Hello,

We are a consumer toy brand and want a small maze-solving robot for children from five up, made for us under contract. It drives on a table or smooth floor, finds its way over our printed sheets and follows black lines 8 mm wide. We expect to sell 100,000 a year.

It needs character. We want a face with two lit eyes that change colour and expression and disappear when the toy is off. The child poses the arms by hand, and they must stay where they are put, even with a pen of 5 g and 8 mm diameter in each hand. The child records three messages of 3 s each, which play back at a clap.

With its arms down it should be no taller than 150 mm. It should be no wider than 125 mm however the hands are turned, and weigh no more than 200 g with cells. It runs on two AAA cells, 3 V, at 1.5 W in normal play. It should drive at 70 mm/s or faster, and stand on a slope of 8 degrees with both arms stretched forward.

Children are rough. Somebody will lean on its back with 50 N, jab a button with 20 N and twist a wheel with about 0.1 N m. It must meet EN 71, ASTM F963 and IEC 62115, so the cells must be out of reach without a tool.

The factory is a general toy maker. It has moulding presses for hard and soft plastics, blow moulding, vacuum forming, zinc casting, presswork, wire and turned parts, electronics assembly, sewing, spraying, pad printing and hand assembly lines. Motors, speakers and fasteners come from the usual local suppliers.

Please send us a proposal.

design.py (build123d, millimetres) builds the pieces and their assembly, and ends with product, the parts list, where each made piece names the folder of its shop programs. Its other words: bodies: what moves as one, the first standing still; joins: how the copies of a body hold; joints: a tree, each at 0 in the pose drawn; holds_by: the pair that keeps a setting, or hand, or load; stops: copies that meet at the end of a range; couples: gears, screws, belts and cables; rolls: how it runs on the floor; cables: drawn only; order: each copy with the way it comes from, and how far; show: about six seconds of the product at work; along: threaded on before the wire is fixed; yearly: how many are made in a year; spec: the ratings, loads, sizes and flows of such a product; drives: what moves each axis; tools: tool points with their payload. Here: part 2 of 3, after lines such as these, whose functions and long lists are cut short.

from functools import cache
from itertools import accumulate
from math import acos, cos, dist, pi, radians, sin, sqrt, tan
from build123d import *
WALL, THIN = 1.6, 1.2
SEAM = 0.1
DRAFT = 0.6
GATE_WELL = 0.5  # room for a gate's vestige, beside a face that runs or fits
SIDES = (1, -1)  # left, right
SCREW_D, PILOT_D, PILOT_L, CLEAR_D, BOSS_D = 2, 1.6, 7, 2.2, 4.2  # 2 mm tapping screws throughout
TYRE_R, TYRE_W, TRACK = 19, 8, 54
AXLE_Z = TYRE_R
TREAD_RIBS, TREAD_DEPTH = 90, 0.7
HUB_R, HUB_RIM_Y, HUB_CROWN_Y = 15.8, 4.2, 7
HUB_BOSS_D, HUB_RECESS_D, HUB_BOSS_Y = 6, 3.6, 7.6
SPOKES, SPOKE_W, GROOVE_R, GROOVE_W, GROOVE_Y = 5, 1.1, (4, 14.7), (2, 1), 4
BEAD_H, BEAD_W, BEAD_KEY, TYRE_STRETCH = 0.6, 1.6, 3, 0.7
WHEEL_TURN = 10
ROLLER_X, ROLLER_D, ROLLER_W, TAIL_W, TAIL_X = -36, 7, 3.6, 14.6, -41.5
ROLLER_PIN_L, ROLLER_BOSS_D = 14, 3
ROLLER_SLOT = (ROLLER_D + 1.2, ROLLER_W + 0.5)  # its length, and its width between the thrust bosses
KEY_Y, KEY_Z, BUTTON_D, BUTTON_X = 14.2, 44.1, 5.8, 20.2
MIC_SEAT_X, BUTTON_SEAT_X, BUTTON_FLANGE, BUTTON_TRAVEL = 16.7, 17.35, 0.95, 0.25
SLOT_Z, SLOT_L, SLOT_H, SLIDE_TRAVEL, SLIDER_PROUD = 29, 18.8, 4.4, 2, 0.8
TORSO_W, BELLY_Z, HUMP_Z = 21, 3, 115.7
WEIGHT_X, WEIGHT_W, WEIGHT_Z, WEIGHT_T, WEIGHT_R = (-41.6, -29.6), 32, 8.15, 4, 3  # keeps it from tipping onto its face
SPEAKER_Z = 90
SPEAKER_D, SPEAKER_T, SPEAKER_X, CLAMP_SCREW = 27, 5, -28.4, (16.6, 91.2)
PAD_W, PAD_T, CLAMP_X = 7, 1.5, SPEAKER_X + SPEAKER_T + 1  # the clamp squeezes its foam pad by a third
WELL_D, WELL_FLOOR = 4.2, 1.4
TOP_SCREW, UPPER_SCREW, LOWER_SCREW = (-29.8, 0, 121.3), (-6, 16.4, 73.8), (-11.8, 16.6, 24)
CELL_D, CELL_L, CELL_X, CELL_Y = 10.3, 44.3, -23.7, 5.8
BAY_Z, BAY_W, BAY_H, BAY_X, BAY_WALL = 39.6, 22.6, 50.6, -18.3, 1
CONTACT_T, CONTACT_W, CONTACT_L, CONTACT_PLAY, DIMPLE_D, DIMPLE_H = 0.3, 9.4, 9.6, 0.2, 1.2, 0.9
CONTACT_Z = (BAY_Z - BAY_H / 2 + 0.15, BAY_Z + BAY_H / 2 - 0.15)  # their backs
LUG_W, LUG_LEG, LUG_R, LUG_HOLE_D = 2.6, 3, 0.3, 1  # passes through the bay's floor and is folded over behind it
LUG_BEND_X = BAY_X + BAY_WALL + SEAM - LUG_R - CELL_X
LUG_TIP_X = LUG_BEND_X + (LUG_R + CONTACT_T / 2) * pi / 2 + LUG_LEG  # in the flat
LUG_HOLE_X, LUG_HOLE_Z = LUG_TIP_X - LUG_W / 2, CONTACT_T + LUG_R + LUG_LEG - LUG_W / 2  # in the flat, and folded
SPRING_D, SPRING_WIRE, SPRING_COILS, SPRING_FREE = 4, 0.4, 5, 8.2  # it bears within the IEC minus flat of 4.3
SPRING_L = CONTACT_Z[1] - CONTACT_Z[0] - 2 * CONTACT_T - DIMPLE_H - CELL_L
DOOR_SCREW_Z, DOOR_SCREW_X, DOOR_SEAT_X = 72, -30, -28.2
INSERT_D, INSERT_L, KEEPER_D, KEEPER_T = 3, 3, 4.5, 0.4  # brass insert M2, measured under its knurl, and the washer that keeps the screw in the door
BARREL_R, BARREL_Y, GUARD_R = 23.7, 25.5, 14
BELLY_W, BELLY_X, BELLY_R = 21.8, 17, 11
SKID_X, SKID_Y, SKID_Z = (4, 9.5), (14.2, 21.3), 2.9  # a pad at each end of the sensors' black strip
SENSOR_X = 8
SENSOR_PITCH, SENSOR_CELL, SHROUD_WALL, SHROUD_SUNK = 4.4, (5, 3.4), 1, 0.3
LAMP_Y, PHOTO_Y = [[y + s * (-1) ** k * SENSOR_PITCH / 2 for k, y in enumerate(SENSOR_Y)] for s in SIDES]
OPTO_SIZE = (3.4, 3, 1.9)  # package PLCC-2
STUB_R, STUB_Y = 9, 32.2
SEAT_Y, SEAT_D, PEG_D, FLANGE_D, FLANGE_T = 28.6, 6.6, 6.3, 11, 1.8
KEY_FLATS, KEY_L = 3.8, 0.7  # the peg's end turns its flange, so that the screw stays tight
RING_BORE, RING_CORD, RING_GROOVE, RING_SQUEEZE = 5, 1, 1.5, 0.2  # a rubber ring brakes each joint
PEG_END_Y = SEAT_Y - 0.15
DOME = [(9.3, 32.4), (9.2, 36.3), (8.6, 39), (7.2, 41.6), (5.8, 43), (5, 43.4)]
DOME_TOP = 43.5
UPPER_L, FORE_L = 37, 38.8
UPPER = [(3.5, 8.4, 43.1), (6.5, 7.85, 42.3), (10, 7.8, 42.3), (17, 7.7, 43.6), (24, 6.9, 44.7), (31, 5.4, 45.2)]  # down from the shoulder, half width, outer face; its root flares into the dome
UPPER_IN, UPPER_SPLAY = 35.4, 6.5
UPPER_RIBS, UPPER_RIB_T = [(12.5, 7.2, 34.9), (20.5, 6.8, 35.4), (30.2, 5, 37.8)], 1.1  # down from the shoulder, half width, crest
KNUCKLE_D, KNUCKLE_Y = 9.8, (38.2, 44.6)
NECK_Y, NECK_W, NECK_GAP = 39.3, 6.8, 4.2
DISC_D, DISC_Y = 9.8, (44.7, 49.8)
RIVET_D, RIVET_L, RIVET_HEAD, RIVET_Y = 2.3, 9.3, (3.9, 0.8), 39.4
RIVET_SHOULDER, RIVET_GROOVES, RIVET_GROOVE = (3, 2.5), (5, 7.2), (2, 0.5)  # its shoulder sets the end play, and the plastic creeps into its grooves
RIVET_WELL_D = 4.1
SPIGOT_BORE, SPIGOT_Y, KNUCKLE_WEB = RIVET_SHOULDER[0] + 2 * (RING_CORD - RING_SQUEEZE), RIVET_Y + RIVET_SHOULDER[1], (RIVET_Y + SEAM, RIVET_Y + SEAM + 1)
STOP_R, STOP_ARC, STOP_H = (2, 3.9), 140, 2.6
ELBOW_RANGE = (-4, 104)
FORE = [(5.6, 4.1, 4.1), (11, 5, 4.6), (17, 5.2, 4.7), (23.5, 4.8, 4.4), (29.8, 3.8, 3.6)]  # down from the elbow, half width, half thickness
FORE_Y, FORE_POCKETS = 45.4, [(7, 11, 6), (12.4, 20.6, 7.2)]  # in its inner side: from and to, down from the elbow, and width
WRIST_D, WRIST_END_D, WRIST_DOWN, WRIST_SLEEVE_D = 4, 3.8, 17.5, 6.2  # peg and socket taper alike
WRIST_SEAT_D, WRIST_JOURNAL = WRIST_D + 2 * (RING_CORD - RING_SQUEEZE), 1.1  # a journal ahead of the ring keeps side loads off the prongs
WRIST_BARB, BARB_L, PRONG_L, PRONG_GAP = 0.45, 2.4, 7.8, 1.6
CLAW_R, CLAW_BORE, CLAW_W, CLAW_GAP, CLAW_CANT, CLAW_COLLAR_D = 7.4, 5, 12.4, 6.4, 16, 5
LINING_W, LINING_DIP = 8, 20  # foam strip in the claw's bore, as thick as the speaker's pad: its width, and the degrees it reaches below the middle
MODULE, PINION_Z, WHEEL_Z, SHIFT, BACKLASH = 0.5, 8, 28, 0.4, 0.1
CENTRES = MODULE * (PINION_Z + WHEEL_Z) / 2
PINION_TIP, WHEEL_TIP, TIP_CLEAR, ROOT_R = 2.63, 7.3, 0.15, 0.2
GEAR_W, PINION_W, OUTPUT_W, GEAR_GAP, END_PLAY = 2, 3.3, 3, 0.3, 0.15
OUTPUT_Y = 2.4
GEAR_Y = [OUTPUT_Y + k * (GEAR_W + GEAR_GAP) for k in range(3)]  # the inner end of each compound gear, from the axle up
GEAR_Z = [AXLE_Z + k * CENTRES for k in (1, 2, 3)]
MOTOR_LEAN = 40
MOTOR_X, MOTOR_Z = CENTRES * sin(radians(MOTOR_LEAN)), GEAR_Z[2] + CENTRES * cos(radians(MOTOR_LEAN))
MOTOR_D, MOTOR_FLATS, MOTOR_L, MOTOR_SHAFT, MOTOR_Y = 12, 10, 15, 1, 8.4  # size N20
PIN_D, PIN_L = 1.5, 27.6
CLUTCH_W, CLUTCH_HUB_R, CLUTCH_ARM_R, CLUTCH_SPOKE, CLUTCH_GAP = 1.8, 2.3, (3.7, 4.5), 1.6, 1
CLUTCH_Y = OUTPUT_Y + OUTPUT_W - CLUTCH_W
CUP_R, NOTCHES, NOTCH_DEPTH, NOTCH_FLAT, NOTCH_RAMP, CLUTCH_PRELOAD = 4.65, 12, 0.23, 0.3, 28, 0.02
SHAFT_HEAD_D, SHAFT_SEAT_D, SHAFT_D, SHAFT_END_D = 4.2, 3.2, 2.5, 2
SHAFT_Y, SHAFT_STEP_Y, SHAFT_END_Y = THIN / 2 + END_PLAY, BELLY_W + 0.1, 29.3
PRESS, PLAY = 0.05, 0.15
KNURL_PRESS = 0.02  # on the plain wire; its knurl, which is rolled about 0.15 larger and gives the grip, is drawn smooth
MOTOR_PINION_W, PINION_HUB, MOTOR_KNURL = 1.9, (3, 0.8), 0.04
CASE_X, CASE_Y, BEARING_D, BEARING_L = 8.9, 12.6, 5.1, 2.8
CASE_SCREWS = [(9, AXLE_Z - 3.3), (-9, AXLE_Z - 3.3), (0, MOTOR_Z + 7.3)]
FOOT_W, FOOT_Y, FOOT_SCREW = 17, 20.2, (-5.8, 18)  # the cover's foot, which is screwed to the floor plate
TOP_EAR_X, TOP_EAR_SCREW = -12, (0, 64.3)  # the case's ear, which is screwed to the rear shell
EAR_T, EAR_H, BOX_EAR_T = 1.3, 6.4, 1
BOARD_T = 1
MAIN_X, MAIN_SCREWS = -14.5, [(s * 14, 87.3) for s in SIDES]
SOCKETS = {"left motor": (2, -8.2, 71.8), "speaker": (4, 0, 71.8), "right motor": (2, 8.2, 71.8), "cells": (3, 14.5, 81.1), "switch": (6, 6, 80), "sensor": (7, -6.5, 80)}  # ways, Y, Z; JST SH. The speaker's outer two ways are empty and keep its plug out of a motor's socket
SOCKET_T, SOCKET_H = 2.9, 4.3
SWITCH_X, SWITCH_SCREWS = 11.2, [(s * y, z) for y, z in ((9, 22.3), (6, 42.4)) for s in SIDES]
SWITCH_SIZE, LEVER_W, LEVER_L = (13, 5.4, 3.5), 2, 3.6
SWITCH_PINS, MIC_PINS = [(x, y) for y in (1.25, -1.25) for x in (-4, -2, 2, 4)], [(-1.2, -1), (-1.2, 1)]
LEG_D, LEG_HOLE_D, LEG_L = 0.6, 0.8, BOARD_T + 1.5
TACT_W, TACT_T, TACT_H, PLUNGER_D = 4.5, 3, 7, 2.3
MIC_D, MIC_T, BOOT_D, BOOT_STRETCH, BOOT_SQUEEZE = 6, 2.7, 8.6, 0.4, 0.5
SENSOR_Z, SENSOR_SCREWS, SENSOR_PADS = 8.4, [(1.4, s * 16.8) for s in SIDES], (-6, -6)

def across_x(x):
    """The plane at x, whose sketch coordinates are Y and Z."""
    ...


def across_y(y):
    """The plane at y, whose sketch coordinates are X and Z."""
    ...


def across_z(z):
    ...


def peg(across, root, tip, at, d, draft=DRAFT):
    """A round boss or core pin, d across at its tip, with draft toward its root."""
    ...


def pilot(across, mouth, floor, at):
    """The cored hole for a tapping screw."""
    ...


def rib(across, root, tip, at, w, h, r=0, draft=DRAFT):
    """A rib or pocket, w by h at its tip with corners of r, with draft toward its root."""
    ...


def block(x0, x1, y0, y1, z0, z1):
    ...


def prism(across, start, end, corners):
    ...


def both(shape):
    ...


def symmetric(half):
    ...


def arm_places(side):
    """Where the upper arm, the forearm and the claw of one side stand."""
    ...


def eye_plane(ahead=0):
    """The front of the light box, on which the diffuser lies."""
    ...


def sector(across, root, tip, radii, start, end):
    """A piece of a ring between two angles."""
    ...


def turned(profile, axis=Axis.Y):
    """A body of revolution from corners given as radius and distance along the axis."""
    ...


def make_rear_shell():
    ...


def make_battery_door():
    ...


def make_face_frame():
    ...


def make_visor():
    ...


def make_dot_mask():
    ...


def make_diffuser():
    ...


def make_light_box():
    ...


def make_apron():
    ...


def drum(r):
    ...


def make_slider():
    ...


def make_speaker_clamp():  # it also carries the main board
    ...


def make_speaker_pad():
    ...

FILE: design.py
def make_tail_weight():
    with BuildPart() as weight:
        with BuildSketch():
            RectangleRounded(WEIGHT_X[1] - WEIGHT_X[0], WEIGHT_W, WEIGHT_R)
        extrude(amount=WEIGHT_T)
    return weight.part


def belly(wall=0):
    """The floor plate's bottom and rounded front seen from the side, or the room behind them."""
    r, x, z = BELLY_R - wall, BELLY_X - wall, BELLY_Z + wall
    with BuildSketch(across_y(-30)) as profile:
        with BuildLine():
            Polyline((x, z + r), (x + 0.6, 60), (-70, 60), (-70, z), (x - r, z))
            RadiusArc((x - r, z), (x, z + r), -r)
        make_face()
    return Solid.extrude(profile.sketch.face(), (0, 60, 0))


def tub_width(inside=False):
    """The floor plate's width, with draft from the axle's height, or the width between its walls."""
    lean = 40 * tan(radians(DRAFT))
    half = [(BELLY_W - THIN - lean, AXLE_Z - 40), (BELLY_W - THIN + lean, AXLE_Z + 40)] if inside else [(BELLY_W - lean, AXLE_Z - 40), (BELLY_W, AXLE_Z), (BELLY_W - lean, AXLE_Z + 40)]
    return prism(across_x, -70, 40, half + [(-y, z) for y, z in half[::-1]])


def notch(across, start, end, at, width, toward):
    """A slot with a round end at a point, open in one direction of its plane."""
    with BuildSketch(across(start)) as slot:
        with Locations(Location((*at, 0), toward)):
            Circle(width / 2)
            Polygon((0, -width / 2), (50, -width / 2 - 0.6), (50, width / 2 + 0.6), (0, width / 2), align=None)
    return Solid.extrude(slot.sketch.face(), across(end).origin - across(start).origin)


def shroud_size(grow=0):
    return SENSOR_CELL[0] + 2 * (SHROUD_WALL + grow), 5 * SENSOR_PITCH + SENSOR_CELL[1] + 2 * (SHROUD_WALL + grow)

def make_floor_plate():
    roller, ledge, top, seat = (ROLLER_X, ROLLER_D / 2), (AXLE_Z - 0.8, AXLE_Z + 0.4), BELLY_Z + THIN, AXLE_Z - THIN / 2
    with BuildPart() as plate:
        add(drum(BARREL_R - WALL - 0.25) - (block(-40, 40, -40, 40, -10, ledge[0]) - belly()))
        add(tub_width(), mode=Mode.INTERSECT)
        add(both(rib(across_z, top + 1, SKID_Z, (sum(SKID_X) / 2, sum(SKID_Y) / 2), SKID_X[1] - SKID_X[0], SKID_Y[1] - SKID_Y[0], 0.5, 2)))
        add((belly(THIN) + block(0, 40, -30, 30, ledge[1], 60)) & tub_width(True), mode=Mode.SUBTRACT)
        add(notch(across_y, -30, 30, (0, AXLE_Z), BEARING_D + 0.3, 90), mode=Mode.SUBTRACT)
        # Posts under the gear covers' feet, the sensor board's bosses, and rests for its shroud
        add(both(peg(across_z, top - 0.5, seat, FOOT_SCREW, BOSS_D - 0.2) + rib(across_z, top - 0.5, seat - 1, (FOOT_SCREW[0], FOOT_SCREW[1] + 2.2), 1, 1.6)))
        add(both(pilot(across_z, seat, seat - PILOT_L, FOOT_SCREW)) + both(peg(across_z, BELLY_Z, seat - PILOT_L - THIN, FOOT_SCREW, 1.8)), mode=Mode.SUBTRACT)
        add([peg(across_z, top - 0.5, SENSOR_Z, at, BOSS_D) for at in SENSOR_SCREWS])
        add(both(rib(across_z, top - 0.5, SENSOR_Z - THIN, (SENSOR_X - 1, shroud_size()[1] / 2 + 1.3), 4, 0.9)))
        add([peg(across_z, SENSOR_Z, BELLY_Z + 0.9, at, PILOT_D, 0) for at in SENSOR_SCREWS], mode=Mode.SUBTRACT)
        add(rib(across_z, 0, SENSOR_Z, (SENSOR_X, 0), *shroud_size(0.2), 0.8, draft=0), mode=Mode.SUBTRACT)
        # Tail with the roller's cheeks
        add(block(TAIL_X, -12, -TAIL_W / 2, TAIL_W / 2, BELLY_Z, BELLY_Z + WALL))
        add(both(rib(across_z, top - 0.5, WEIGHT_Z + WEIGHT_T + 0.3, (WEIGHT_X[1] + 2.2, 5.5), 4, 1)))  # shut the weight in
        add(Pos(roller[0], 0, roller[1]) * turned([(0, -TAIL_W / 2), (1.6, -TAIL_W / 2), (2.4, 1.6 - TAIL_W / 2), (2.4, TAIL_W / 2 - 1.6), (1.6, TAIL_W / 2), (0, TAIL_W / 2)]))
        add(rib(across_z, 0, 10, (ROLLER_X, 0), ROLLER_SLOT[0], ROLLER_SLOT[1] + 2 * GATE_WELL, draft=0), mode=Mode.SUBTRACT)
        add(both(peg(across_y, ROLLER_W, ROLLER_SLOT[1] / 2, roller, ROLLER_BOSS_D, 0)))  # the roller's gate passes outside these
        add(roller_pin_hole(), mode=Mode.SUBTRACT)
    return plate.part


def roller_pin_hole():
    return Pos(ROLLER_X, 0, ROLLER_D / 2) * bore(PIN_D - KNURL_PRESS, TAIL_W / 2, -TAIL_W / 2, 0.3)


def make_sensor_shroud():
    top, foot = SENSOR_Z, BELLY_Z
    with BuildPart() as shroud:
        with BuildSketch(across_z(top - THIN)):
            with Locations((SENSOR_X, 0)):
                RectangleRounded(shroud_size()[0] + 0.6, shroud_size()[1] + 4, 1)
        extrude(amount=THIN)
        add(rib(across_z, top - 0.5, foot, (SENSOR_X, 0), *shroud_size(), 0.7))
        add([rib(across_z, top, foot, (SENSOR_X, y), SENSOR_CELL[0] - 0.1, SENSOR_CELL[1] - 0.1, 0.4) for y in LAMP_Y + PHOTO_Y], mode=Mode.SUBTRACT)
        add(belly(SHROUD_SUNK), mode=Mode.INTERSECT)
    return shroud.part


# Wheels


def crown(depth=0):
    """The hub's domed face, or the surface a depth under it."""
    with BuildPart() as dish:
        with BuildSketch():
            with BuildLine():
                TangentArc((0, HUB_CROWN_Y - depth), (HUB_R + 1, HUB_RIM_Y - 0.4 - depth), tangent=(1, 0))
                Polyline((HUB_R + 1, HUB_RIM_Y - 0.4 - depth), (HUB_R + 1, -10), (0, -10), (0, HUB_CROWN_Y - depth))
            make_face()
        revolve(axis=Axis.Y)
    return dish.part


def bead(play=0):
    """The hub's bead, or the tyre's groove for it: five arcs, whose gaps key the two together."""
    half = [(HUB_R - 0.6, BEAD_W * 0.75 + play), (HUB_R + BEAD_H + play, BEAD_W / 4 + play)]
    gap = block(play - BEAD_KEY / 2, BEAD_KEY / 2 - play, -TYRE_W, TYRE_W, HUB_R - 3, TYRE_R)
    return turned(half + [(r, -y) for r, y in half[::-1]]) - [gap.rotate(Axis.Y, k * 360 / SPOKES) for k in range(SPOKES)]


def make_hub():
    web, inner, seat = GROOVE_Y - THIN, BELLY_W + 0.2 - TRACK / 2, 2.8
    with BuildPart() as hub:
        rim = [(HUB_R - 1.4, -TYRE_W / 2), (HUB_R - 0.3, -TYRE_W / 2), (HUB_R, -seat), (HUB_R, seat), (HUB_R - 0.15, HUB_CROWN_Y + 1)]
        add(turned([(0, inner), (2.4, inner), (2.5, web), (HUB_R - 1.5, web), *rim, (0, HUB_CROWN_Y + 1)]) & crown())
        add(bead().solids())
        with BuildSketch(across_y(GROOVE_Y)):
            Circle(GROOVE_R[0] + 0.2)
            with BuildSketch(mode=Mode.PRIVATE) as pair:
                for s in SIDES:
                    edge = [(GROOVE_R[0] - 1.5, SPOKE_W / 2 + GROOVE_W[0] + 0.5), (GROOVE_R[0] + 3, SPOKE_W / 2 + GROOVE_W[0] - 0.4), (GROOVE_R[1], SPOKE_W / 2 + GROOVE_W[1])]
                    Polygon(*[(r, s * w) for r, w in [(GROOVE_R[0] - 1.5, SPOKE_W / 2), (GROOVE_R[1], SPOKE_W / 2), *edge[::-1]]][::s], align=None)
                    with Locations((GROOVE_R[1], s * (SPOKE_W + GROOVE_W[1]) / 2)):
                        Circle(GROOVE_W[1] / 2)
            with PolarLocations(0, SPOKES, 90):
                add(pair.sketch)
        extrude(amount=-5, mode=Mode.SUBTRACT)
        add(turned([(0, web), (HUB_BOSS_D / 2, web), (HUB_BOSS_D / 2 - 0.05, HUB_BOSS_Y - 0.4), (HUB_BOSS_D / 2 - 0.4, HUB_BOSS_Y), (0, HUB_BOSS_Y)]))
        # Pockets behind the face, between the spokes
        pocket = Solid.make_loft([Wire.make_polygon([(r + g, y, w - g * w / 3) for r, w in ((6.6, 0.5), (13.2, 5.4))] + [(14.1, y, 0)] + [(r + g, y, -w + g * w / 3) for r, w in ((13.2, 5.4), (6.6, 0.5))]) for y, g in ((web - 0.5, 0), (HUB_CROWN_Y, 0.1))], ruled=True)
        add([(pocket & crown(WALL)).rotate(Axis.Y, 90 + k * 360 / SPOKES) for k in range(SPOKES)], mode=Mode.SUBTRACT)
        floor = SHAFT_END_Y - TRACK / 2
        add(bore(SHAFT_END_D - KNURL_PRESS, inner, floor, 0.3), mode=Mode.SUBTRACT)
        add(peg(across_y, HUB_BOSS_Y, floor + THIN, (0, 0), HUB_RECESS_D - 0.2, 1.4), mode=Mode.SUBTRACT)
    return hub.part


def make_tyre():
    seat = HUB_R - TYRE_STRETCH / 2
    tread = lambda y, drop: Wire.make_polygon([((r := TYRE_R - drop - k % 2 * TREAD_DEPTH) * sin(a := radians(k * 180 / TREAD_RIBS)), y, -r * cos(a)) for k in range(2 * TREAD_RIBS)])
    with BuildPart() as tyre:
        add(Solid.make_loft([tread(-TYRE_W / 2, 0.15), tread(0, 0), tread(TYRE_W / 2, 0.15)], ruled=True))
        half = [(seat, TYRE_W / 2 - 0.3), (seat + 0.3, TYRE_W / 2), (0, TYRE_W / 2)]
        add([turned(half + [(r, -y) for r, y in half[::-1]]), *bead(0.05).solids()], mode=Mode.SUBTRACT)
    return tyre.part


def make_roller():
    with BuildPart() as roller:
        with BuildSketch():
            with BuildLine():
                bore, edge = (PIN_D + PLAY + 0.08) / 2, ROLLER_D / 2 - 0.9
                ThreePointArc((edge, -ROLLER_W / 2), (ROLLER_D / 2, 0), (edge, ROLLER_W / 2))
                Polyline((edge, ROLLER_W / 2), (bore, ROLLER_W / 2), (bore, -ROLLER_W / 2), (edge, -ROLLER_W / 2))
            make_face()
        revolve(axis=Axis.Y)
    return roller.part


# Drive


def teeth(count, start, end):
    """Involute teeth along Y, 20 degrees: a pinion with a tooth down, or a wheel with a gap up."""
    pinion, alpha = count == PINION_Z, radians(20)
    tip, root = (PINION_TIP, CENTRES - WHEEL_TIP - TIP_CLEAR) if pinion else (WHEEL_TIP, CENTRES - PINION_TIP - TIP_CLEAR)
    base, involute = MODULE * count / 2 * cos(alpha), lambda a: tan(a) - a
    thick = MODULE * (pi / 2 + 2 * (SHIFT if pinion else -SHIFT) * tan(alpha)) - BACKLASH / 2
    half = lambda r: thick / (MODULE * count) + involute(alpha) - involute(acos(min(base / r, 1)))
    flank, edges = [base + (tip - base) * t for t in (0, 0.12, 0.4, 0.7, 1)], []
    for k in range(count):
        middle = 2 * pi * (k + 0.5 * (not pinion)) / count
        at = lambda r, s, step=0: Vector(r * sin(a := middle + step + s * half(r)), start, -r * cos(a))
        toe = ROOT_R / root
        for s in SIDES:
            heel = at(root + ROOT_R, s)
            edges += [Edge.make_tangent_arc(heel, heel - at(base, s), at(root, s, s * toe)), Edge.make_line(heel, at(base, s)), Edge.make_spline([at(r, s) for r in flank])]
        edges += [Edge.make_line(at(tip, -1), at(tip, 1)), Edge.make_line(at(root, 1, toe), at(root, -1, 2 * pi / count - toe))]
    return Solid.extrude(Face(Wire(edges)), (0, end - start, 0))


def bore(d, start, end, lead=0.2, draft=0):
    """A hole along Y, d across at its end, with a lead-in at its start."""
    way, mouth = 1 if end > start else -1, d / 2 + (abs(end - start) - lead) * tan(radians(draft))
    return turned([(0, start), (mouth + lead, start), (mouth, start + way * lead), (d / 2, end), (0, end)])


def make_motor_pinion():
    with BuildPart() as pinion:
        add([teeth(PINION_Z, 0, MOTOR_PINION_W), peg(across_y, 0, -PINION_HUB[1], (0, 0), PINION_HUB[0], 0)])
        add(bore(MOTOR_SHAFT - 0.01, -PINION_HUB[1], MOTOR_PINION_W, 0.15), mode=Mode.SUBTRACT)
    return pinion.part


def make_compound_gear():
    with BuildPart() as gear:
        add([teeth(PINION_Z, 0, PINION_W), teeth(WHEEL_Z, PINION_W, PINION_W + GEAR_W)])
        add(turned([(2.2, PINION_W + GEAR_W), (2.3, PINION_W + THIN), (5, PINION_W + THIN), (5.1, PINION_W + GEAR_W)]), mode=Mode.SUBTRACT)
        add(bore(PIN_D + PLAY, 0, PINION_W + GEAR_W), mode=Mode.SUBTRACT)
    return gear.part


def detent(tip):
    """A notch of the output gear or a nose of the clutch, along X of a sketch."""
    height = 0.6
    return Face(Wire.make_polygon([(r, s * w) for s in SIDES for r, w in [(tip - height, NOTCH_FLAT / 2 + height / tan(radians(NOTCH_RAMP))), (tip, NOTCH_FLAT / 2)][::s]][::-1]))


def make_output_gear():
    with BuildPart() as gear:
        add(teeth(WHEEL_Z, 0, OUTPUT_W))
        with BuildSketch(across_y(OUTPUT_W)):
            Circle(CUP_R)
            with PolarLocations(0, NOTCHES, 180 / NOTCHES):
                add(detent(CUP_R + NOTCH_DEPTH))
        extrude(amount=CLUTCH_W + SEAM, mode=Mode.SUBTRACT)
        add(bore(SHAFT_SEAT_D + PLAY, 0, OUTPUT_W), mode=Mode.SUBTRACT)
    return gear.part


def make_clutch():
    with BuildPart() as clutch:
        with BuildSketch(across_y(CLUTCH_W)) as spider:
            Circle(CLUTCH_ARM_R[1])
            Circle(CLUTCH_ARM_R[0], mode=Mode.SUBTRACT)
            for s in SIDES:
                with PolarLocations(0, 2, 90 + s * 180 / NOTCHES):
                    add(detent(CUP_R + NOTCH_DEPTH + CLUTCH_PRELOAD))
            Rectangle(CLUTCH_GAP, 3 * CUP_R, mode=Mode.SUBTRACT)
            Rectangle(sum(CLUTCH_ARM_R), CLUTCH_SPOKE)
            Circle(CLUTCH_HUB_R)
            fillet([v for v in spider.vertices() if abs(abs(v.Y) - CLUTCH_SPOKE / 2) < 0.01], 0.4)
        extrude(amount=CLUTCH_W)
        with BuildSketch(across_y(CLUTCH_W)):  # the spokes are sunk for the gate
            Circle(CLUTCH_ARM_R[0])
            Circle(CLUTCH_HUB_R, mode=Mode.SUBTRACT)
        extrude(amount=GATE_WELL, mode=Mode.SUBTRACT)
        add(bore(SHAFT_D - KNURL_PRESS, 0, CLUTCH_W), mode=Mode.SUBTRACT)
    return clutch.part


def pin_profile(d, length, point=0.2):
    return [(0, 0), (d / 2 - point, 0), (d / 2, point), (d / 2, length - point), (d / 2 - point, length), (0, length)]


def wire_pin(d, length, point=0.2):
    with BuildPart() as pin:
        add(turned(pin_profile(d, length, point), Axis.Z))
    return pin.part


def shaft_profile():
    head, seat, journal, end = [d / 2 for d in (SHAFT_HEAD_D, SHAFT_SEAT_D, SHAFT_D, SHAFT_END_D)]
    corners = [(0, SHAFT_Y), (head - 0.2, SHAFT_Y), (head, SHAFT_Y + 0.2), (head, OUTPUT_Y), (seat, OUTPUT_Y), (seat, CLUTCH_Y), (journal, CLUTCH_Y),
               (journal, SHAFT_STEP_Y), (end, SHAFT_STEP_Y + journal - end), (end, SHAFT_END_Y - 0.3), (end - 0.3, SHAFT_END_Y), (0, SHAFT_END_Y)]
    return [(r, y - SHAFT_Y) for r, y in corners]


def make_wheel_shaft():
    with BuildPart() as shaft:
        add(turned(shaft_profile(), Axis.Z))
    return shaft.part


def make_gear_pin():
    return wire_pin(PIN_D, PIN_L)


def make_roller_pin():
    return wire_pin(PIN_D, ROLLER_PIN_L)


def case_outline(y, grow=0):
    """The gear case seen from the side: a slim tower that widens round the two motors."""
    x, wide, top = CASE_X + grow, MOTOR_X + MOTOR_FLATS / 2 + THIN + 0.5 + grow, MOTOR_Z + MOTOR_D / 2 + THIN + 0.5 + grow
    waist = GEAR_Z[2] - 0.2 - 0.41 * grow
    with BuildLine(across_y(y)) as line:
        ThreePointArc((-x, AXLE_Z), (0, AXLE_Z - x), (x, AXLE_Z))
        corners = [(x, AXLE_Z), (x, waist), (wide, waist + wide - x), (wide, top)]
        FilletPolyline(*corners, *[(-u, z) for u, z in corners[::-1]], radius=[2 - grow, 2 + grow, 4.5 + grow, 4.5 + grow, 2 + grow, 2 - grow])
    return Wire(line.line.edges())


def case_body(root, tip, inset=0):
    """The case's outline from the middle outward; the room inside it widens where the outside narrows."""
    lean = abs(tip - root) * tan(radians(0.75))
    return Solid.make_loft([case_outline(root, -inset + (-lean if inset else lean)), case_outline(tip, -inset)], ruled=True)


def can(root, tip, grow=0, draft=0):
    """The section of a motor along Y, with its flats toward X."""
    return peg(across_y, root, tip, (0, 0), MOTOR_D + grow, draft) & rib(across_y, root, tip, (0, 0), MOTOR_FLATS + grow, 2 * MOTOR_D, draft=draft)


def motor_pocket():
    """The left motor's pocket, which opens to the right."""
    return Pos(MOTOR_X, 0, MOTOR_Z) * can(MOTOR_Y - MOTOR_L - 0.3, MOTOR_Y, 0.02, 0.85)


def top_ear_notch(grow=0):
    return notch(across_x, TOP_EAR_X - 1 - grow, TOP_EAR_X + EAR_T + 1 + grow, TOP_EAR_SCREW, CLEAR_D + 2 * grow, 0)


def make_gear_case():
    rear, ear = MOTOR_L - MOTOR_Y, (LOWER_SCREW[0] + WELL_FLOOR + EAR_T / 2, LOWER_SCREW[2])
    with BuildPart() as room:  # the left gear room, less what stands in it
        add(case_body(THIN / 2, CASE_Y, THIN))
        add(rib(across_y, 0, rear, (0, GEAR_Z[2] + 10), 40, 20.7), mode=Mode.SUBTRACT)
        add(rib(across_y, rear - 1, MOTOR_Y + 1.1, (10 - 0.5, GEAR_Z[2] + 10), 20, 20.2) - peg(across_y, 20, rear, (0, GEAR_Z[2]), 2 * PINION_TIP + 2, 0), mode=Mode.SUBTRACT)
        add([peg(across_y, 0, y - END_PLAY, (0, z), 3.6, 1) for y, z in zip(GEAR_Y, GEAR_Z)] + [peg(across_y, 0, OUTPUT_Y - END_PLAY, (0, AXLE_Z), SHAFT_HEAD_D + 2 * THIN)], mode=Mode.SUBTRACT)
    with BuildPart() as half:
        add(case_body(0, CASE_Y) - room.part)
        add([peg(across_y, 0, CASE_Y, at, BOSS_D - 0.4) for at in CASE_SCREWS])
        add([pilot(across_y, CASE_Y, THIN / 2, at) for at in CASE_SCREWS], mode=Mode.SUBTRACT)
        add(rib(across_y, CASE_Y + 1, rear + 0.4, (-MOTOR_X - 0.2, MOTOR_Z + 7), 5.6, 6), mode=Mode.SUBTRACT)  # way for the right motor's leads
    with BuildPart() as case:
        add([half.part, half.part.rotate(Axis.Z, 180)])
        bar = rib(across_y, 0, LOWER_SCREW[1] + 2.8, ear, EAR_T - 0.05, EAR_H, draft=0.5) + rib(across_y, 0, CASE_Y - 0.2, (ear[0] + 1, ear[1]), EAR_T, EAR_H - 1)
        add(both(bar - notch(across_x, ear[0] - 2, ear[0] + 2, LOWER_SCREW[1:], CLEAR_D, 0)))
        add(both(rib(across_y, 0, 2.7, (TOP_EAR_X + EAR_T / 2, TOP_EAR_SCREW[1] - 2.1), EAR_T - 0.04, 9, draft=0.5)))
        add(top_ear_notch(), mode=Mode.SUBTRACT)
        pocket = [motor_pocket(), peg(across_y, 0, MOTOR_Y + 2, (MOTOR_X, MOTOR_Z), 2 * PINION_TIP + 0.3, 0)]
        add(pocket + [p.rotate(Axis.Z, 180) for p in pocket], mode=Mode.SUBTRACT)
        add([peg(across_y, -CASE_Y, CASE_Y, (0, z), PIN_D - KNURL_PRESS, 0) for z in GEAR_Z], mode=Mode.SUBTRACT)
        add(both(Pos(0, 0, AXLE_Z) * bore(SHAFT_HEAD_D + PLAY, OUTPUT_Y - END_PLAY, THIN / 2)), mode=Mode.SUBTRACT)  # the middle wall backs each shaft when its wheel is pressed on
        add([peg(across_y, s * CASE_Y, s * 2.3, (0, z), PIN_D + 0.04, 1) for z in GEAR_Z[1:] for s in SIDES], mode=Mode.SUBTRACT)
    return case.part


def make_gear_cover():
    out, axle = CASE_Y + THIN, (0, AXLE_Z)
    with BuildPart() as cover:
        add(Solid.extrude(Face(case_outline(CASE_Y)), (0, THIN, 0)))
        add([peg(across_y, CASE_Y, out, at, BOSS_D + 0.2, 0) for at in CASE_SCREWS])
        add(rib(across_y, CASE_Y, out, (0, KEY_Z + 2), 2 * (SWITCH_X - SEAM), 7, 0.6, draft=0))  # its ends back the switch board behind button and microphone
        # Each gear runs against a half boss, whose other half would stand in the next gear's way
        for tip, z, d in [(OUTPUT_Y + OUTPUT_W + END_PLAY, AXLE_Z, BEARING_D - 0.15), *[(y + PINION_W + GEAR_W + END_PLAY, z, 3.7) for y, z in zip(GEAR_Y, GEAR_Z)]]:
            add(peg(across_y, out, tip, (0, z), d) - rib(across_y, tip, out, (0, z + 2.8), 6, 6))
        add(peg(across_y, out, MOTOR_L - MOTOR_Y + 0.8, (-MOTOR_X, MOTOR_Z), 2.6))  # holds the other side's motor in
        add([peg(across_y, out, BELLY_W, axle, BEARING_D - 0.1), peg(across_y, out, GEAR_Y[0] + PINION_W + GEAR_W + 0.4, axle, BEARING_D)])
        gusset = [(out, AXLE_Z - 7.5), (BELLY_W - 2.2, AXLE_Z - 1), (BELLY_W - 2.2, AXLE_Z + 1), (out, AXLE_Z + 2.4)]  # brace the axle's bearing
        add([prism(across_x, s * 1.1, s * 2.1, gusset) for s in SIDES])
        foot = rib(across_y, out, FOOT_Y, axle, FOOT_W, THIN - 0.1, draft=0.5)
        add(foot - [notch(across_z, AXLE_Z - THIN, AXLE_Z + THIN, (s * FOOT_SCREW[0], FOOT_SCREW[1]), CLEAR_D, 90) for s in SIDES])
        holes = [((0, z), PIN_D + 0.04) for z in GEAR_Z] + [(axle, SHAFT_D + PLAY)] + [(at, CLEAR_D) for at in CASE_SCREWS]
        add([peg(across_y, 0, 30, at, d, 0) for at, d in holes], mode=Mode.SUBTRACT)
        add([peg(across_y, 0, BELLY_W - BEARING_L, axle, SHAFT_D + PLAY + 0.05, 0.55), *[peg(across_y, 0, CASE_Y, (0, z), PIN_D + 0.1) for z in GEAR_Z]], mode=Mode.SUBTRACT)
    return cover.part


def make_motor():
    with BuildPart() as motor:
        add([can(-MOTOR_L, 0), peg(across_y, 0, 0.7, (0, 0), 4, 0), peg(across_y, -MOTOR_L, -MOTOR_L - 0.8, (0, 0), 4.6, 0)])
        add([block(s * 1.6 - 0.6, s * 1.6 + 0.6, -MOTOR_L, -MOTOR_L - 2, 3.9, 4.2) for s in SIDES])
        add([peg(across_y, 1, -MOTOR_L + 0.5, (0, 0), MOTOR_SHAFT + 0.04, 0), peg(across_y, -1, -MOTOR_L + 2, (0, 0), 7.4, 0)], mode=Mode.SUBTRACT)
    return motor.part


def make_rotor():
    with BuildPart() as rotor:
        add([peg(across_y, CASE_Y - 0.3 - MOTOR_Y, -MOTOR_L + 0.6, (0, 0), MOTOR_SHAFT, 0), peg(across_y, -1.1, -MOTOR_L + 2.1, (0, 0), 7, 0)])
        ridge = block(-0.05, 0.05, 1.4, CASE_Y - 0.6 - MOTOR_Y, 0, MOTOR_SHAFT / 2 + MOTOR_KNURL)
        add([ridge.rotate(Axis.Y, k * 45) for k in range(8)])
    return rotor.part


# Arms


def arch(z, half, inner, outer, fullness=2.8):
    """A section of the upper arm: flat inside, full and round outside."""
    turns = [k * pi / 10 for k in range(1, 10)]
    points = [Vector((1 if cos(t) > 0 else -1) * half * (1 - 0.03 * sin(t)) * round(abs(cos(t)), 9) ** (2 / fullness), inner + (outer - inner) * sin(t) ** (2 / fullness), z) for t in turns]
    ends = Vector(half, inner, z), Vector(-half, inner, z)
    return Wire([Edge.make_spline([ends[0], *points, ends[1]], tangents=[(-0.06, 1, 0), (-0.06, -1, 0)]), Edge.make_line(ends[1], ends[0])])


def upper_in(down):
    return UPPER_IN + down * tan(radians(UPPER_SPLAY))


def dome(wall=0):
    rim = [(r - wall * (1 - 0.14 * k), y - wall * 0.2 * k) for k, (r, y) in enumerate(DOME)]
    with BuildPart() as cap:
        with BuildSketch():
            with BuildLine():
                Spline(*rim, tangents=[(-0.02, 1), (-1, 0.2)])
                Polyline(rim[-1], (0, DOME_TOP - wall), (0, rim[0][1]), rim[0])
            make_face()
        revolve(axis=Axis.Y)
    return cap.part.rotate(Axis.Y, -90)


@cache
def make_left_upper_arm():
    end = UPPER[-1][0]
    limb = Solid.make_loft([arch(-s, w, upper_in(s), out) for s, w, out in UPPER])
    hollow = Solid.make_loft([arch(-s, w - 1.4, upper_in(s) - 0.6, out - 1.5) for s, w, out in UPPER]) & rib(across_y, 30, 46, (0, -(end + DOME[0][0] - 1.3) / 2), 20, end - DOME[0][0] - 2.5)
    blades = [rib(across_y, 46, 34, (0, -down), 20, UPPER_RIB_T, draft=1) for down, _, _ in UPPER_RIBS]
    with BuildPart() as arm:
        add(limb - (hollow - blades[:2]))
        # The cross ribs arch out of the open side
        for blade, (down, half, crest_y) in zip(blades, UPPER_RIBS):
            with BuildSketch(across_z(-down), mode=Mode.PRIVATE) as arc:
                with BuildLine():
                    ends = [(s * half, upper_in(down) + 0.2) for s in SIDES]
                    ThreePointArc(ends[0], (0, crest_y), ends[1])
                    Line(*ends)
                make_face()
            add(blade & extrude(arc.sketch, UPPER_RIB_T, both=True, mode=Mode.PRIVATE))
        add(prism(across_x, -10, 10, [(36, -end - 0.08), (46, 0.2 - end), (46, -end - 1), (36, -end - 1)]), mode=Mode.SUBTRACT)
        add(dome())
        add(dome(WALL), mode=Mode.SUBTRACT)
        # Shoulder peg with the seat of the friction ring
        step, tip = PEG_END_Y + RING_GROOVE, PEG_END_Y - KEY_L
        add(turned([(0, tip), (RING_BORE / 2 - 0.3, tip), (RING_BORE / 2, tip + 0.3), (RING_BORE / 2, step), (PEG_D / 2, step), (PEG_D / 2, STUB_Y), (PEG_D / 2 + 0.1, DOME_TOP - 1), (0, DOME_TOP - 1)]))
        add([pilot(across_y, tip, DOME_TOP - WALL, (0, 0)), *[block(s * KEY_FLATS / 2, s * PEG_D, tip, PEG_END_Y, -PEG_D, PEG_D) for s in SIDES]], mode=Mode.SUBTRACT)
        # Neck and knuckle
        add(rib(across_y, NECK_Y, KNUCKLE_Y[1] - 0.6, (0, -end - 1.5), NECK_W, 4))
        add(rib(across_y, KNUCKLE_Y[1], NECK_Y, (0, -end - 1.2), NECK_GAP, 2.2), mode=Mode.SUBTRACT)
        r, (inner, outer) = KNUCKLE_D / 2, KNUCKLE_Y
        add(Pos(0, 0, -UPPER_L) * turned([(0, inner), (r - 0.4, inner), (r, inner + 0.5), (r, NECK_Y), (r - 0.08, outer - 0.3), (r - 0.4, outer), (0, outer)]))
        # The pin's head bears on a web; beyond it lie the friction ring and the forearm's spigot
        bores = [bore(RIVET_WELL_D, inner, KNUCKLE_WEB[0]), bore(RIVET_SHOULDER[0] + PLAY, inner, outer), bore(SPIGOT_BORE, outer, KNUCKLE_WEB[1], 0.3, DRAFT)]
        add([Pos(0, 0, -UPPER_L) * b for b in bores], mode=Mode.SUBTRACT)
        stop = (90 + ELBOW_RANGE[0] - STOP_ARC / 2, 90 + ELBOW_RANGE[1] + STOP_ARC / 2)  # the forearm's lug runs in this groove
        add(Pos(0, 0, -UPPER_L) * sector(across_y, outer, outer - STOP_H - 0.2, STOP_R, *stop), mode=Mode.SUBTRACT)
    return arm.part


def make_right_upper_arm():
    with BuildPart() as arm:
        add(make_left_upper_arm())
        mirror(about=Plane.XZ, mode=Mode.REPLACE)
    return arm.part

@cache
def make_left_forearm():
    r, (inner, outer), start = DISC_D / 2, DISC_Y, FORE[0][0]
    with BuildPart() as arm:
        for down, wide, thick in FORE:
            with BuildSketch(across_z(-down)):
                with Locations((0, FORE_Y)):
                    Ellipse(wide + 0.05, thick)
        loft()
        add(turned([(0, inner), (r - 0.2, inner), (r, inner + 0.2), (r, FORE_Y), (r - 0.06, outer - 0.6), (r - 0.25, outer - 0.2), (r - 0.7, outer), (0, outer)]))
        add(rib(across_y, inner, FORE_Y + 2.2, (0, -start + 0.8), 6.4, 4.4, draft=2))
        # Two pockets with a rib between them; the claw's barbs catch on the sleeve in the second
        sleeve = peg(across_z, -FORE[-1][0], -WRIST_DOWN, (0, FORE_Y), WRIST_SLEEVE_D, 0) + rib(across_y, FORE_Y + 5, FORE_Y, (0, -WRIST_DOWN - 3), 10, 6)
        for top, bottom, width in FORE_POCKETS:
            trough = notch(across_z, 1 - top, -1 - bottom, (0, FORE_Y - 0.4), width, -90)
            add((trough & rib(across_y, FORE_Y - 6, FORE_Y + 4, (0, -(top + bottom) / 2), 12, bottom - top - 0.2)) - sleeve, mode=Mode.SUBTRACT)
        # Wrist socket, spigot with the pin's hole, and stop lug
        add(wrist_socket(), mode=Mode.SUBTRACT)
        coring = turned([(2.6, inner), (2.7, inner + 3), (3.7, inner + 3), (3.8, inner)])
        add(coring & sector(across_y, inner, inner + 3, (1, r), 115 + STOP_ARC / 2, 425 - STOP_ARC / 2), mode=Mode.SUBTRACT)
        spigot = (SPIGOT_BORE - PLAY) / 2
        add(turned([(0, SPIGOT_Y), (spigot - 0.2, SPIGOT_Y), (spigot, SPIGOT_Y + 0.2), (spigot + (inner - SPIGOT_Y) * tan(radians(DRAFT)), inner), (0, inner)]))
        add(sector(across_y, inner + 0.5, inner - STOP_H - SEAM, (STOP_R[0], STOP_R[1] - 0.15), 90 - STOP_ARC / 2, 90 + STOP_ARC / 2))
        add(bore(RIVET_D - KNURL_PRESS, SPIGOT_Y, outer - 0.9, 0.15), mode=Mode.SUBTRACT)
    return arm.part


def wrist_socket(reach=0):
    """The bore for the claw's peg, with the seat of its journal and its friction ring."""
    end, r, seat = -FORE[-1][0], (WRIST_D + PLAY) / 2, WRIST_SEAT_D / 2
    floor = end + WRIST_JOURNAL + RING_GROOVE
    mouth = [(0, end - reach - 1), (seat, end - reach - 1), (seat, floor), (r + 0.4, floor), (r, floor + 0.5)]
    land = [((WRIST_END_D + PLAY) / 2, s * 0.5 - WRIST_DOWN) for s in (-1, 1)]
    return Pos(0, FORE_Y, 0) * turned([*mouth, *land, (0, 0.5 - WRIST_DOWN)], Axis.Z)


def make_right_forearm():
    with BuildPart() as arm:
        add(make_left_forearm())
        mirror(about=Plane.XZ, mode=Mode.REPLACE)
    return arm.part


def jaws(y, slim):
    """A section of the claw: a ring, open downward, with round finger tips."""
    out, inner = CLAW_R - slim, CLAW_BORE + slim * 0.4
    tip, reach, drop = 1.25 - slim * 0.6, CLAW_GAP / 2 + 1.25, -4.3
    at = lambda x, z: Vector(x, y, z)
    edges = []
    for s in SIDES:
        a, b = at(s * (reach + tip * 0.7), drop - tip * 0.7), at(s * (reach - tip), drop + 0.2)
        edges += [Edge.make_spline([at(s * out, 0), a], tangents=[(0, 0, -1), (-s * 0.7, 0, -0.7)]), Edge.make_three_point_arc(a, at(s * (reach - tip * 0.4), drop - tip * 0.9), b)]
        edges.append(Edge.make_spline([b, at(s * inner, 0)], tangents=[(s * 0.2, 0, 1), (0, 0, 1)]))
    return Wire([*edges, *[Edge.make_three_point_arc(at(r, 0), at(0, r), at(-r, 0)) for r in (out, inner)]])


def make_claw():
    collar, catch, r = FORE_L - FORE[-1][0], FORE_L - WRIST_DOWN + SEAM, WRIST_D / 2
    with BuildPart() as claw:
        for s in SIDES:
            add(Solid.make_loft([jaws(s * CLAW_W / 2 * t, slim) for t, slim in ((0, 0), (0.33, 0.08), (0.67, 0.27), (1, 0.6))]).rotate(Axis.Y, -CLAW_CANT))
        add(turned([(0, CLAW_R - 1.5), (CLAW_COLLAR_D / 2 + 0.3, CLAW_R - 1.5), (CLAW_COLLAR_D / 2, collar), (r, collar), (r, collar + WRIST_JOURNAL + RING_GROOVE + 0.5), (WRIST_END_D / 2, catch), (0, catch)], Axis.Z))
        journal = (WRIST_SEAT_D - PLAY) / 2
        add(turned([(0, collar), (journal, collar), (journal, collar + WRIST_JOURNAL - 0.2), (journal - 0.2, collar + WRIST_JOURNAL), (0, collar + WRIST_JOURNAL)], Axis.Z))
        # Split end of the peg. Each barb is an arc of the socket's bore, which it fills when its prong is bent in
        barb = (WRIST_END_D + PLAY) / 2
        nose = turned([(0, catch), (barb, catch), (barb, catch + 0.4), (barb - WRIST_BARB - 0.3, catch + BARB_L), (0, catch + BARB_L)], Axis.Z)
        add([Pos(s * WRIST_BARB, 0, 0) * nose for s in SIDES])
        add(notch(across_y, -4, 4, (0, catch - PRONG_L + PRONG_GAP / 2), PRONG_GAP, 90), mode=Mode.SUBTRACT)
        middle = (CLAW_R + CLAW_BORE) / 2 - 0.2
        add([peg(across_y, -CLAW_W / 2 - 1, -CLAW_W / 2 + 0.12, (middle * sin(radians(a)), middle * cos(radians(a))), 1, 0) for a in [a - CLAW_CANT for a in (-115, -40, 40, 115)]], mode=Mode.SUBTRACT)  # ejector marks
    return claw.part


def make_claw_lining():
    """The foam strip as it is bent into the claw's bore, before a pen squeezes it."""
    outer = CLAW_BORE + PRESS
    with BuildPart() as lining:
        add(sector(across_y, -LINING_W / 2, LINING_W / 2, (outer - PAD_T, outer), -LINING_DIP, 180 + LINING_DIP).rotate(Axis.Y, -CLAW_CANT))
    return lining.part


def make_shoulder_flange():
    with BuildPart() as flange:
        add(turned([(CLEAR_D / 2, 0), (FLANGE_D / 2 - 0.3, 0), (FLANGE_D / 2, 0.3), (FLANGE_D / 2, FLANGE_T), (CLEAR_D / 2, FLANGE_T)], Axis.Z))
        with BuildSketch(across_z(FLANGE_T)):
            Circle((RING_BORE + PLAY) / 2)
            Rectangle(KEY_FLATS + PLAY, FLANGE_D, mode=Mode.INTERSECT)
        extrude(amount=-KEY_L, mode=Mode.SUBTRACT)
    return flange.part


def make_elbow_pin():
    with BuildPart() as pin:
        add(turned(elbow_pin_profile(), Axis.Z))
    return pin.part


def elbow_pin_profile(grooved=True):
    (head_d, head_h), (shoulder_d, shoulder_l), (groove_d, groove_w), r = RIVET_HEAD, RIVET_SHOULDER, RIVET_GROOVE, RIVET_D / 2
    grooves = [(u, -down + v * groove_w / 2) for down in RIVET_GROOVES[::-1] for u, v in ((r, -1), (groove_d / 2, -1), (groove_d / 2, 1), (r, 1))]
    shoulder = [(r, -shoulder_l), (shoulder_d / 2 - 0.1, -shoulder_l), (shoulder_d / 2, 0.2 - shoulder_l), (shoulder_d / 2, 0)]
    return [(0, -RIVET_L), (r - 0.3, -RIVET_L), (r, 0.5 - RIVET_L), *(grooves if grooved else []), *shoulder, (head_d / 2, 0), (head_d / 2, head_h - 0.3), (head_d / 2 - 0.3, head_h), (0, head_h)]


# Contacts and boards


def contact_outline(linked, tip=LUG_TIP_X):
    """A contact in the flat, X toward the floor of the bay: a single one, or the link under both cells."""
    half, end = CONTACT_W / 2 + CELL_Y * linked, BAY_X - CELL_X
    side = [(end - CONTACT_L, half), (end - 0.6, half), (end, half - 0.6), (end, LUG_W / 2), (tip, LUG_W / 2)]
    return [(x, -y) for x, y in side] + side[::-1]


def contact(linked, folded=True):
    """A contact as it is fitted, or as it leaves the die."""
    dimple = lambda z: turned([(0, z - 0.01), (DIMPLE_D / 2 + DIMPLE_H + 0.01, z - 0.01), (DIMPLE_D / 2, z + DIMPLE_H), (0, z + DIMPLE_H)], Axis.Z)
    with BuildPart() as plate:
        with BuildSketch():
            Polygon(*contact_outline(linked, LUG_BEND_X if folded else LUG_TIP_X), align=None)
        extrude(amount=CONTACT_T)
        leg_x, leg_z = LUG_BEND_X + LUG_R, CONTACT_T + LUG_R
        if folded:
            add(Pos(LUG_BEND_X, 0, leg_z) * sector(across_y, -LUG_W / 2, LUG_W / 2, (LUG_R, leg_z), -90, 0))
            add(block(leg_x, leg_x + CONTACT_T, -LUG_W / 2, LUG_W / 2, leg_z, leg_z + LUG_LEG))
        if not linked:
            add(peg(across_x, leg_x, leg_x + 1, (0, LUG_HOLE_Z), LUG_HOLE_D, 0) if folded else peg(across_z, 0, 1, (LUG_HOLE_X, 0), LUG_HOLE_D, 0), mode=Mode.SUBTRACT)
        with Locations(*[(0, s * CELL_Y) for s in SIDES] if linked else [(0, 0)]):
            add(dimple(CONTACT_T))
            add(dimple(0), mode=Mode.SUBTRACT)
    return plate.part


def make_cell_contact():
    return contact(False)


def make_link_contact():
    return contact(True)


def make_cell_spring():
    with BuildPart() as spring:
        with BuildSketch():
            Circle(SPRING_D / 2)
            Circle(SPRING_D / 2 - SPRING_WIRE, mode=Mode.SUBTRACT)
        extrude(amount=SPRING_L)
    return spring.part


MAIN_OUTLINE = symmetric([(12.4, 68), (12.4, 78.2), (18.4, 78.2), (18.4, 109.8)])
SWITCH_OUTLINE = symmetric([(13.2, 19.6), (13.2, 27), (18.8, 27), (18.8, 36.8), (13.2, 36.8), (13.2, 40.6), (18.8, 40.6), (18.8, 47)])
SENSOR_OUTLINE = [(-8.4, -12), (-2, -12), (-2, -19.6), (11.6, -19.6), (11.6, 19.6), (-2, 19.6), (-2, 12), (-8.4, 12)]
BOARD_CORNER = 1


def board(outline, screws, legs=()):
    with BuildPart() as plate:
        with BuildSketch() as shape:
            Polygon(*outline, align=None)
            fillet(shape.vertices(), BOARD_CORNER)
            with Locations(*screws):
                Circle(CLEAR_D / 2, mode=Mode.SUBTRACT)
        extrude(amount=BOARD_T)
        for at in legs:
            add(peg(across_z, 0, BOARD_T, at, LEG_HOLE_D, 0), mode=Mode.SUBTRACT)
    return plate.part


def make_main_board():
    return board(MAIN_OUTLINE, MAIN_SCREWS)


def make_switch_board():
    return board(SWITCH_OUTLINE, SWITCH_SCREWS, [(x, SLOT_Z + y) for x, y in SWITCH_PINS] + [(x - KEY_Y, KEY_Z + y) for x, y in MIC_PINS])


def make_sensor_board():
    return board(SENSOR_OUTLINE, SENSOR_SCREWS)


# Bought parts


def pan_screw(length, head_d, head_h, point):
    with BuildPart() as screw:
        tip = [(0, -length), (SCREW_D / 2 - point[0], -length), (SCREW_D / 2, point[1] - length)]
        add(turned([*tip, (SCREW_D / 2, 0), (head_d / 2, 0), (head_d / 2, head_h * 0.55), (head_d * 0.33, head_h), (0, head_h)], Axis.Z))
        with Locations((0, 0, head_h)):
            for turn in (0, 90):
                Box(2, 0.5, 1.8, rotation=(0, 0, turn), mode=Mode.SUBTRACT)
    return screw.part


def make_tapping_screw(length):
    return pan_screw(length, 3.8, 1.66, (0.8, 1.6))


def make_door_screw():
    return pan_screw(6, 4, 1.6, (0.25, 0.25))


def make_door_insert():
    with BuildPart() as insert:
        with BuildSketch():
            Circle(INSERT_D / 2)
            Circle(SCREW_D / 2, mode=Mode.SUBTRACT)
        extrude(amount=-INSERT_L)
    return insert.part


def make_retaining_washer():
    with BuildPart() as washer:
        with BuildSketch():
            Circle(KEEPER_D / 2)
            Circle(SCREW_D / 2, mode=Mode.SUBTRACT)
        extrude(amount=KEEPER_T)
    return washer.part


def make_friction_ring(inside):
    with BuildPart() as ring:
        Torus((inside + RING_CORD) / 2, RING_CORD / 2)
    return ring.part


def make_cell():
    with BuildPart() as cell:
        r, top = CELL_D / 2, CELL_L - 1.2
        add(turned([(0, 0), (r - 0.4, 0), (r, 0.5), (r, top - 0.5), (r - 0.4, top), (1.85, top), (1.85, CELL_L), (0, CELL_L)], Axis.Z))
    return cell.part


def make_speaker():
    with BuildPart() as speaker:
        r = SPEAKER_D / 2
        add(turned([(0, 0.7), (4, 0.9), (5, 1.4), (r - 1.4, 0.5), (r - 1.4, 0), (r, 0), (r, 2.2), (r - 2, 2.2), (6.2, 3), (6, SPEAKER_T), (0, SPEAKER_T)], Axis.Z))
        add([block(s * 2 - 1, s * 2 + 1, -8, -11, 2, 3.1) for s in SIDES])
    return speaker.part


def make_microphone():
    with BuildPart() as capsule:
        Cylinder(MIC_D / 2, MIC_T, align=(Align.CENTER, Align.CENTER, Align.MIN))
        add([peg(across_z, 0, -LEG_L, at, LEG_D, 0) for at in MIC_PINS])
    return capsule.part


def make_opto():
    """A lamp or a phototransistor, with its flat window."""
    with BuildPart() as opto:
        Box(*OPTO_SIZE, align=(Align.CENTER, Align.CENTER, Align.MIN))
        add(peg(across_z, OPTO_SIZE[2], OPTO_SIZE[2] - 0.1, (0, 0), 2.4, 0), mode=Mode.SUBTRACT)
    return opto.part


def make_slide_switch():
    length, width, height = SWITCH_SIZE
    with BuildPart() as switch:
        add(block(-length / 2, length / 2, -width / 2, width / 2, 0, height))
        add([peg(across_z, 0, -LEG_L, at, LEG_D, 0) for at in SWITCH_PINS])
        add(block(-SLIDE_TRAVEL - 3.1, SLIDE_TRAVEL + 3.1, -1.75, 1.75, 0.95, height - 0.45), mode=Mode.SUBTRACT)
        add(block(-SLIDE_TRAVEL - 1.1, SLIDE_TRAVEL + 1.1, -1.05, 1.05, 1, height), mode=Mode.SUBTRACT)
    return switch.part


def make_switch_lever():
    with BuildPart() as lever:
        add([block(-3, 3, -1.7, 1.7, 1, SWITCH_SIZE[2] - 0.5), block(-LEVER_W / 2, LEVER_W / 2, -LEVER_W / 2, LEVER_W / 2, 1, SWITCH_SIZE[2] + LEVER_L)])
    return lever.part


def make_push_switch():
    with BuildPart() as switch:
        add(block(-TACT_W / 2, TACT_W / 2, -TACT_W / 2, TACT_W / 2, 0, TACT_T))
        add(peg(across_z, 1, TACT_T, (0, 0), PLUNGER_D + 0.1, 0), mode=Mode.SUBTRACT)
    return switch.part


def make_switch_plunger():
    with BuildPart() as plunger:
        add(peg(across_z, 1 + BUTTON_TRAVEL, TACT_H, (0, 0), PLUNGER_D, 0))
    return plunger.part


def plug_body(ways, grip=0):
    """The plug's body with its key rib."""
    return [block(-ways / 2 - 0.4 - grip, ways / 2 + 0.4 + grip, -0.9, 0.7, 1, SOCKET_H), block(ways / 2 - 0.4, ways / 2 + 0.4, 0.7, 1.1, 1, SOCKET_H)]


def make_socket(ways):
    with BuildPart() as socket:
        add(block(-ways / 2 - 1, ways / 2 + 1, -SOCKET_T / 2, SOCKET_T / 2, 0, SOCKET_H))
        add(plug_body(ways), mode=Mode.SUBTRACT)
    return socket.part


def make_plug(ways):
    with BuildPart() as plug:
        add([*plug_body(ways, PRESS / 2), block(-ways / 2 - 1, ways / 2 + 1, -1.4, 1.4, SOCKET_H, SOCKET_H + 1.7)])
    return plug.part


def forward(x, y=0, z=0):
    """A place whose Z points forward."""
    return Plane((x, y, z), x_dir=(0, 1, 0), z_dir=(1, 0, 0)).location


def from_behind(x, y, z):
    """The place of a screw that is driven forward."""
    return Plane((x, y, z), x_dir=(0, 1, 0), z_dir=(-1, 0, 0)).location


def outward(side, x, y, z):
    """A place whose Z points to the left or to the right."""
    return Plane((x, side * y, z), x_dir=(1, 0, 0), z_dir=(0, side, 0)).location


if __name__ == "__main__":
    hub, tyre, shaft, output_gear, gear, pinion, gear_pin, cover = make_hub(), make_tyre(), make_wheel_shaft(), make_output_gear(), make_compound_gear(), make_motor_pinion(), make_gear_pin(), make_gear_cover()
    motor, rotor, clutch, claw, lining, flange, elbow_pin = make_motor(), make_rotor(), make_clutch(), make_claw(), make_claw_lining(), make_shoulder_flange(), make_elbow_pin()
    shoulder_ring, elbow_ring, wrist_ring = [make_friction_ring(inside) for inside in (RING_BORE, RIVET_SHOULDER[0], WRIST_D)]
    cell, cell_contact, spring, opto = make_cell(), make_cell_contact(), make_cell_spring(), make_opto()
    short_screw, screw, long_screw = [make_tapping_screw(length) for length in (5, 6, 10)]
    socket, plug = {n: make_socket(n) for n in (2, 3, 4, 6, 7)}, {n: make_plug(n) for n in (2, 3, 4, 6, 7)}
    drives = [Rot(0, 0, 0), Rot(0, 0, 180)]  # the right drive is the left one turned round
    wheels = [d * Pos(0, TRACK / 2, AXLE_Z) * Rot(0, WHEEL_TURN, 0) for d in drives]
    upper, fore, hand = [{s: arm_places(s)[k] for s in SIDES} for k in range(3)]
    board_front, low, high = SWITCH_X + BOARD_T, CONTACT_Z[0] + CONTACT_T, CONTACT_Z[1] - CONTACT_T
    sockets = lambda ways: [forward(MAIN_X + BOARD_T, y, z) for n, y, z in SOCKETS.values() if n == ways]
    assembly = Compound(children=[
        Pos(0, 0, 0) * make_rear_shell(),  # Rear shell-1
        Pos(0, 0, 0) * make_face_frame(),  # Face frame-1
        Pos(0, 0, 0) * make_apron(),  # Apron-1
        Pos(0, 0, 0) * make_floor_plate(),  # Floor plate-1
        Pos(0, 0, 0) * make_visor(),  # Visor-1
        Pos(0, 0, 0) * make_dot_mask(),  # Dot mask-1
        eye_plane().location * make_diffuser(),  # Diffuser-1
        Pos(0, 0, 0) * make_light_box(),  # Light box-1
        Pos(0, 0, 0) * make_battery_door(),  # Battery door-1
        from_behind(DOOR_SCREW_X, 0, DOOR_SCREW_Z) * make_door_screw(),  # Door screw-1
        from_behind(DOOR_SEAT_X, 0, DOOR_SCREW_Z) * make_retaining_washer(),  # Retaining washer-1
        forward(DOOR_SEAT_X + WELL_FLOOR + INSERT_L, 0, DOOR_SCREW_Z) * make_door_insert(),  # Door insert-1
        Pos(sum(WEIGHT_X) / 2, 0, WEIGHT_Z) * make_tail_weight(),  # Tail weight-1
        *[Pos(CELL_X, s * CELL_Y, CONTACT_Z[1]) * Rot(180, 0, 0) * cell_contact for s in SIDES],  # Cell contact
        Pos(CELL_X, 0, CONTACT_Z[0]) * make_link_contact(),  # Link contact-1
        Pos(CELL_X, CELL_Y, high - SPRING_L) * spring,  # Cell spring-1
        Pos(CELL_X, -CELL_Y, low) * spring,  # Cell spring-2
        Pos(CELL_X, CELL_Y, high - SPRING_L) * Rot(180, 0, 0) * cell,  # Cell-1
        Pos(CELL_X, -CELL_Y, low + SPRING_L) * cell,  # Cell-2
        forward(SPEAKER_X, 0, SPEAKER_Z) * make_speaker(),  # Speaker-1
        forward(SPEAKER_X + SPEAKER_T, 0, SPEAKER_Z) * make_speaker_pad(),  # Speaker pad-1
        forward(CLAMP_X, 0, SPEAKER_Z) * make_speaker_clamp(),  # Speaker clamp-1
        Pos(0, 0, 0) * make_gear_case(),  # Gear case-1
        *[d * cover for d in drives],  # Gear cover
        *[outward(1, 0, -PIN_L / 2, z) * gear_pin for z in GEAR_Z],  # Gear pin
        *[d * Pos(MOTOR_X, MOTOR_Y, MOTOR_Z) * motor for d in drives],  # Motor
        *[d * Pos(MOTOR_X, MOTOR_Y, MOTOR_Z) * rotor for d in drives],  # Motor rotor
        *[d * Pos(MOTOR_X, GEAR_Y[2] + PINION_W - 0.2, MOTOR_Z) * Rot(0, MOTOR_LEAN * (1 + WHEEL_Z / PINION_Z), 0) * pinion for d in drives],  # Motor pinion
        *[d * Pos(0, y, z) * gear for d in drives for y, z in zip(GEAR_Y, GEAR_Z)],  # Compound gear
        *[d * Pos(0, OUTPUT_Y, AXLE_Z) * output_gear for d in drives],  # Output gear
        *[d * Pos(0, CLUTCH_Y, AXLE_Z) * clutch for d in drives],  # Clutch
        *[outward(s, 0, SHAFT_Y, AXLE_Z) * shaft for s in SIDES],  # Wheel shaft
        *[w * hub for w in wheels],  # Hub
        *[w * tyre for w in wheels],  # Tyre
        Pos(ROLLER_X, 0, ROLLER_D / 2) * make_roller(),  # Roller-1
        outward(1, ROLLER_X, -ROLLER_PIN_L / 2, ROLLER_D / 2) * make_roller_pin(),  # Roller pin-1
        Pos(0, 0, 0) * make_sensor_shroud(),  # Sensor shroud-1
        Pos(0, 0, SENSOR_Z + BOARD_T) * Rot(180, 0, 0) * make_sensor_board(),  # Sensor board-1
        *[Pos(SENSOR_X, y, SENSOR_Z) * Rot(180, 0, 0) * opto for y in LAMP_Y],  # Infrared lamp
        *[Pos(SENSOR_X, y, SENSOR_Z) * Rot(180, 0, 0) * opto for y in PHOTO_Y],  # Phototransistor
        forward(MAIN_X) * make_main_board(),  # Main board-1
        *[p * socket[2] for p in sockets(2)],  # Lead socket
        *[p * plug[2] for p in sockets(2)],  # Lead plug
        *[p * socket[4] for p in sockets(4)],  # Speaker socket
        *[p * plug[4] for p in sockets(4)],  # Speaker plug
        *[p * socket[3] for p in sockets(3)],  # Supply socket
        *[p * plug[3] for p in sockets(3)],  # Supply plug
        *[p * socket[6] for p in sockets(6)],  # Ribbon socket
        *[p * plug[6] for p in sockets(6)],  # Ribbon plug
        *[p * socket[7] for p in sockets(7)],  # Sensor socket
        *[p * plug[7] for p in sockets(7)],  # Sensor plug
        forward(SWITCH_X) * make_switch_board(),  # Switch board-1
        forward(board_front, 0, SLOT_Z) * make_slide_switch(),  # Slide switch-1
        forward(board_front, 0, SLOT_Z) * make_switch_lever(),  # Switch lever-1
        Pos(0, 0, 0) * make_slider(),  # Slider-1
        forward(board_front, KEY_Y, KEY_Z) * make_push_switch(),  # Push switch-1
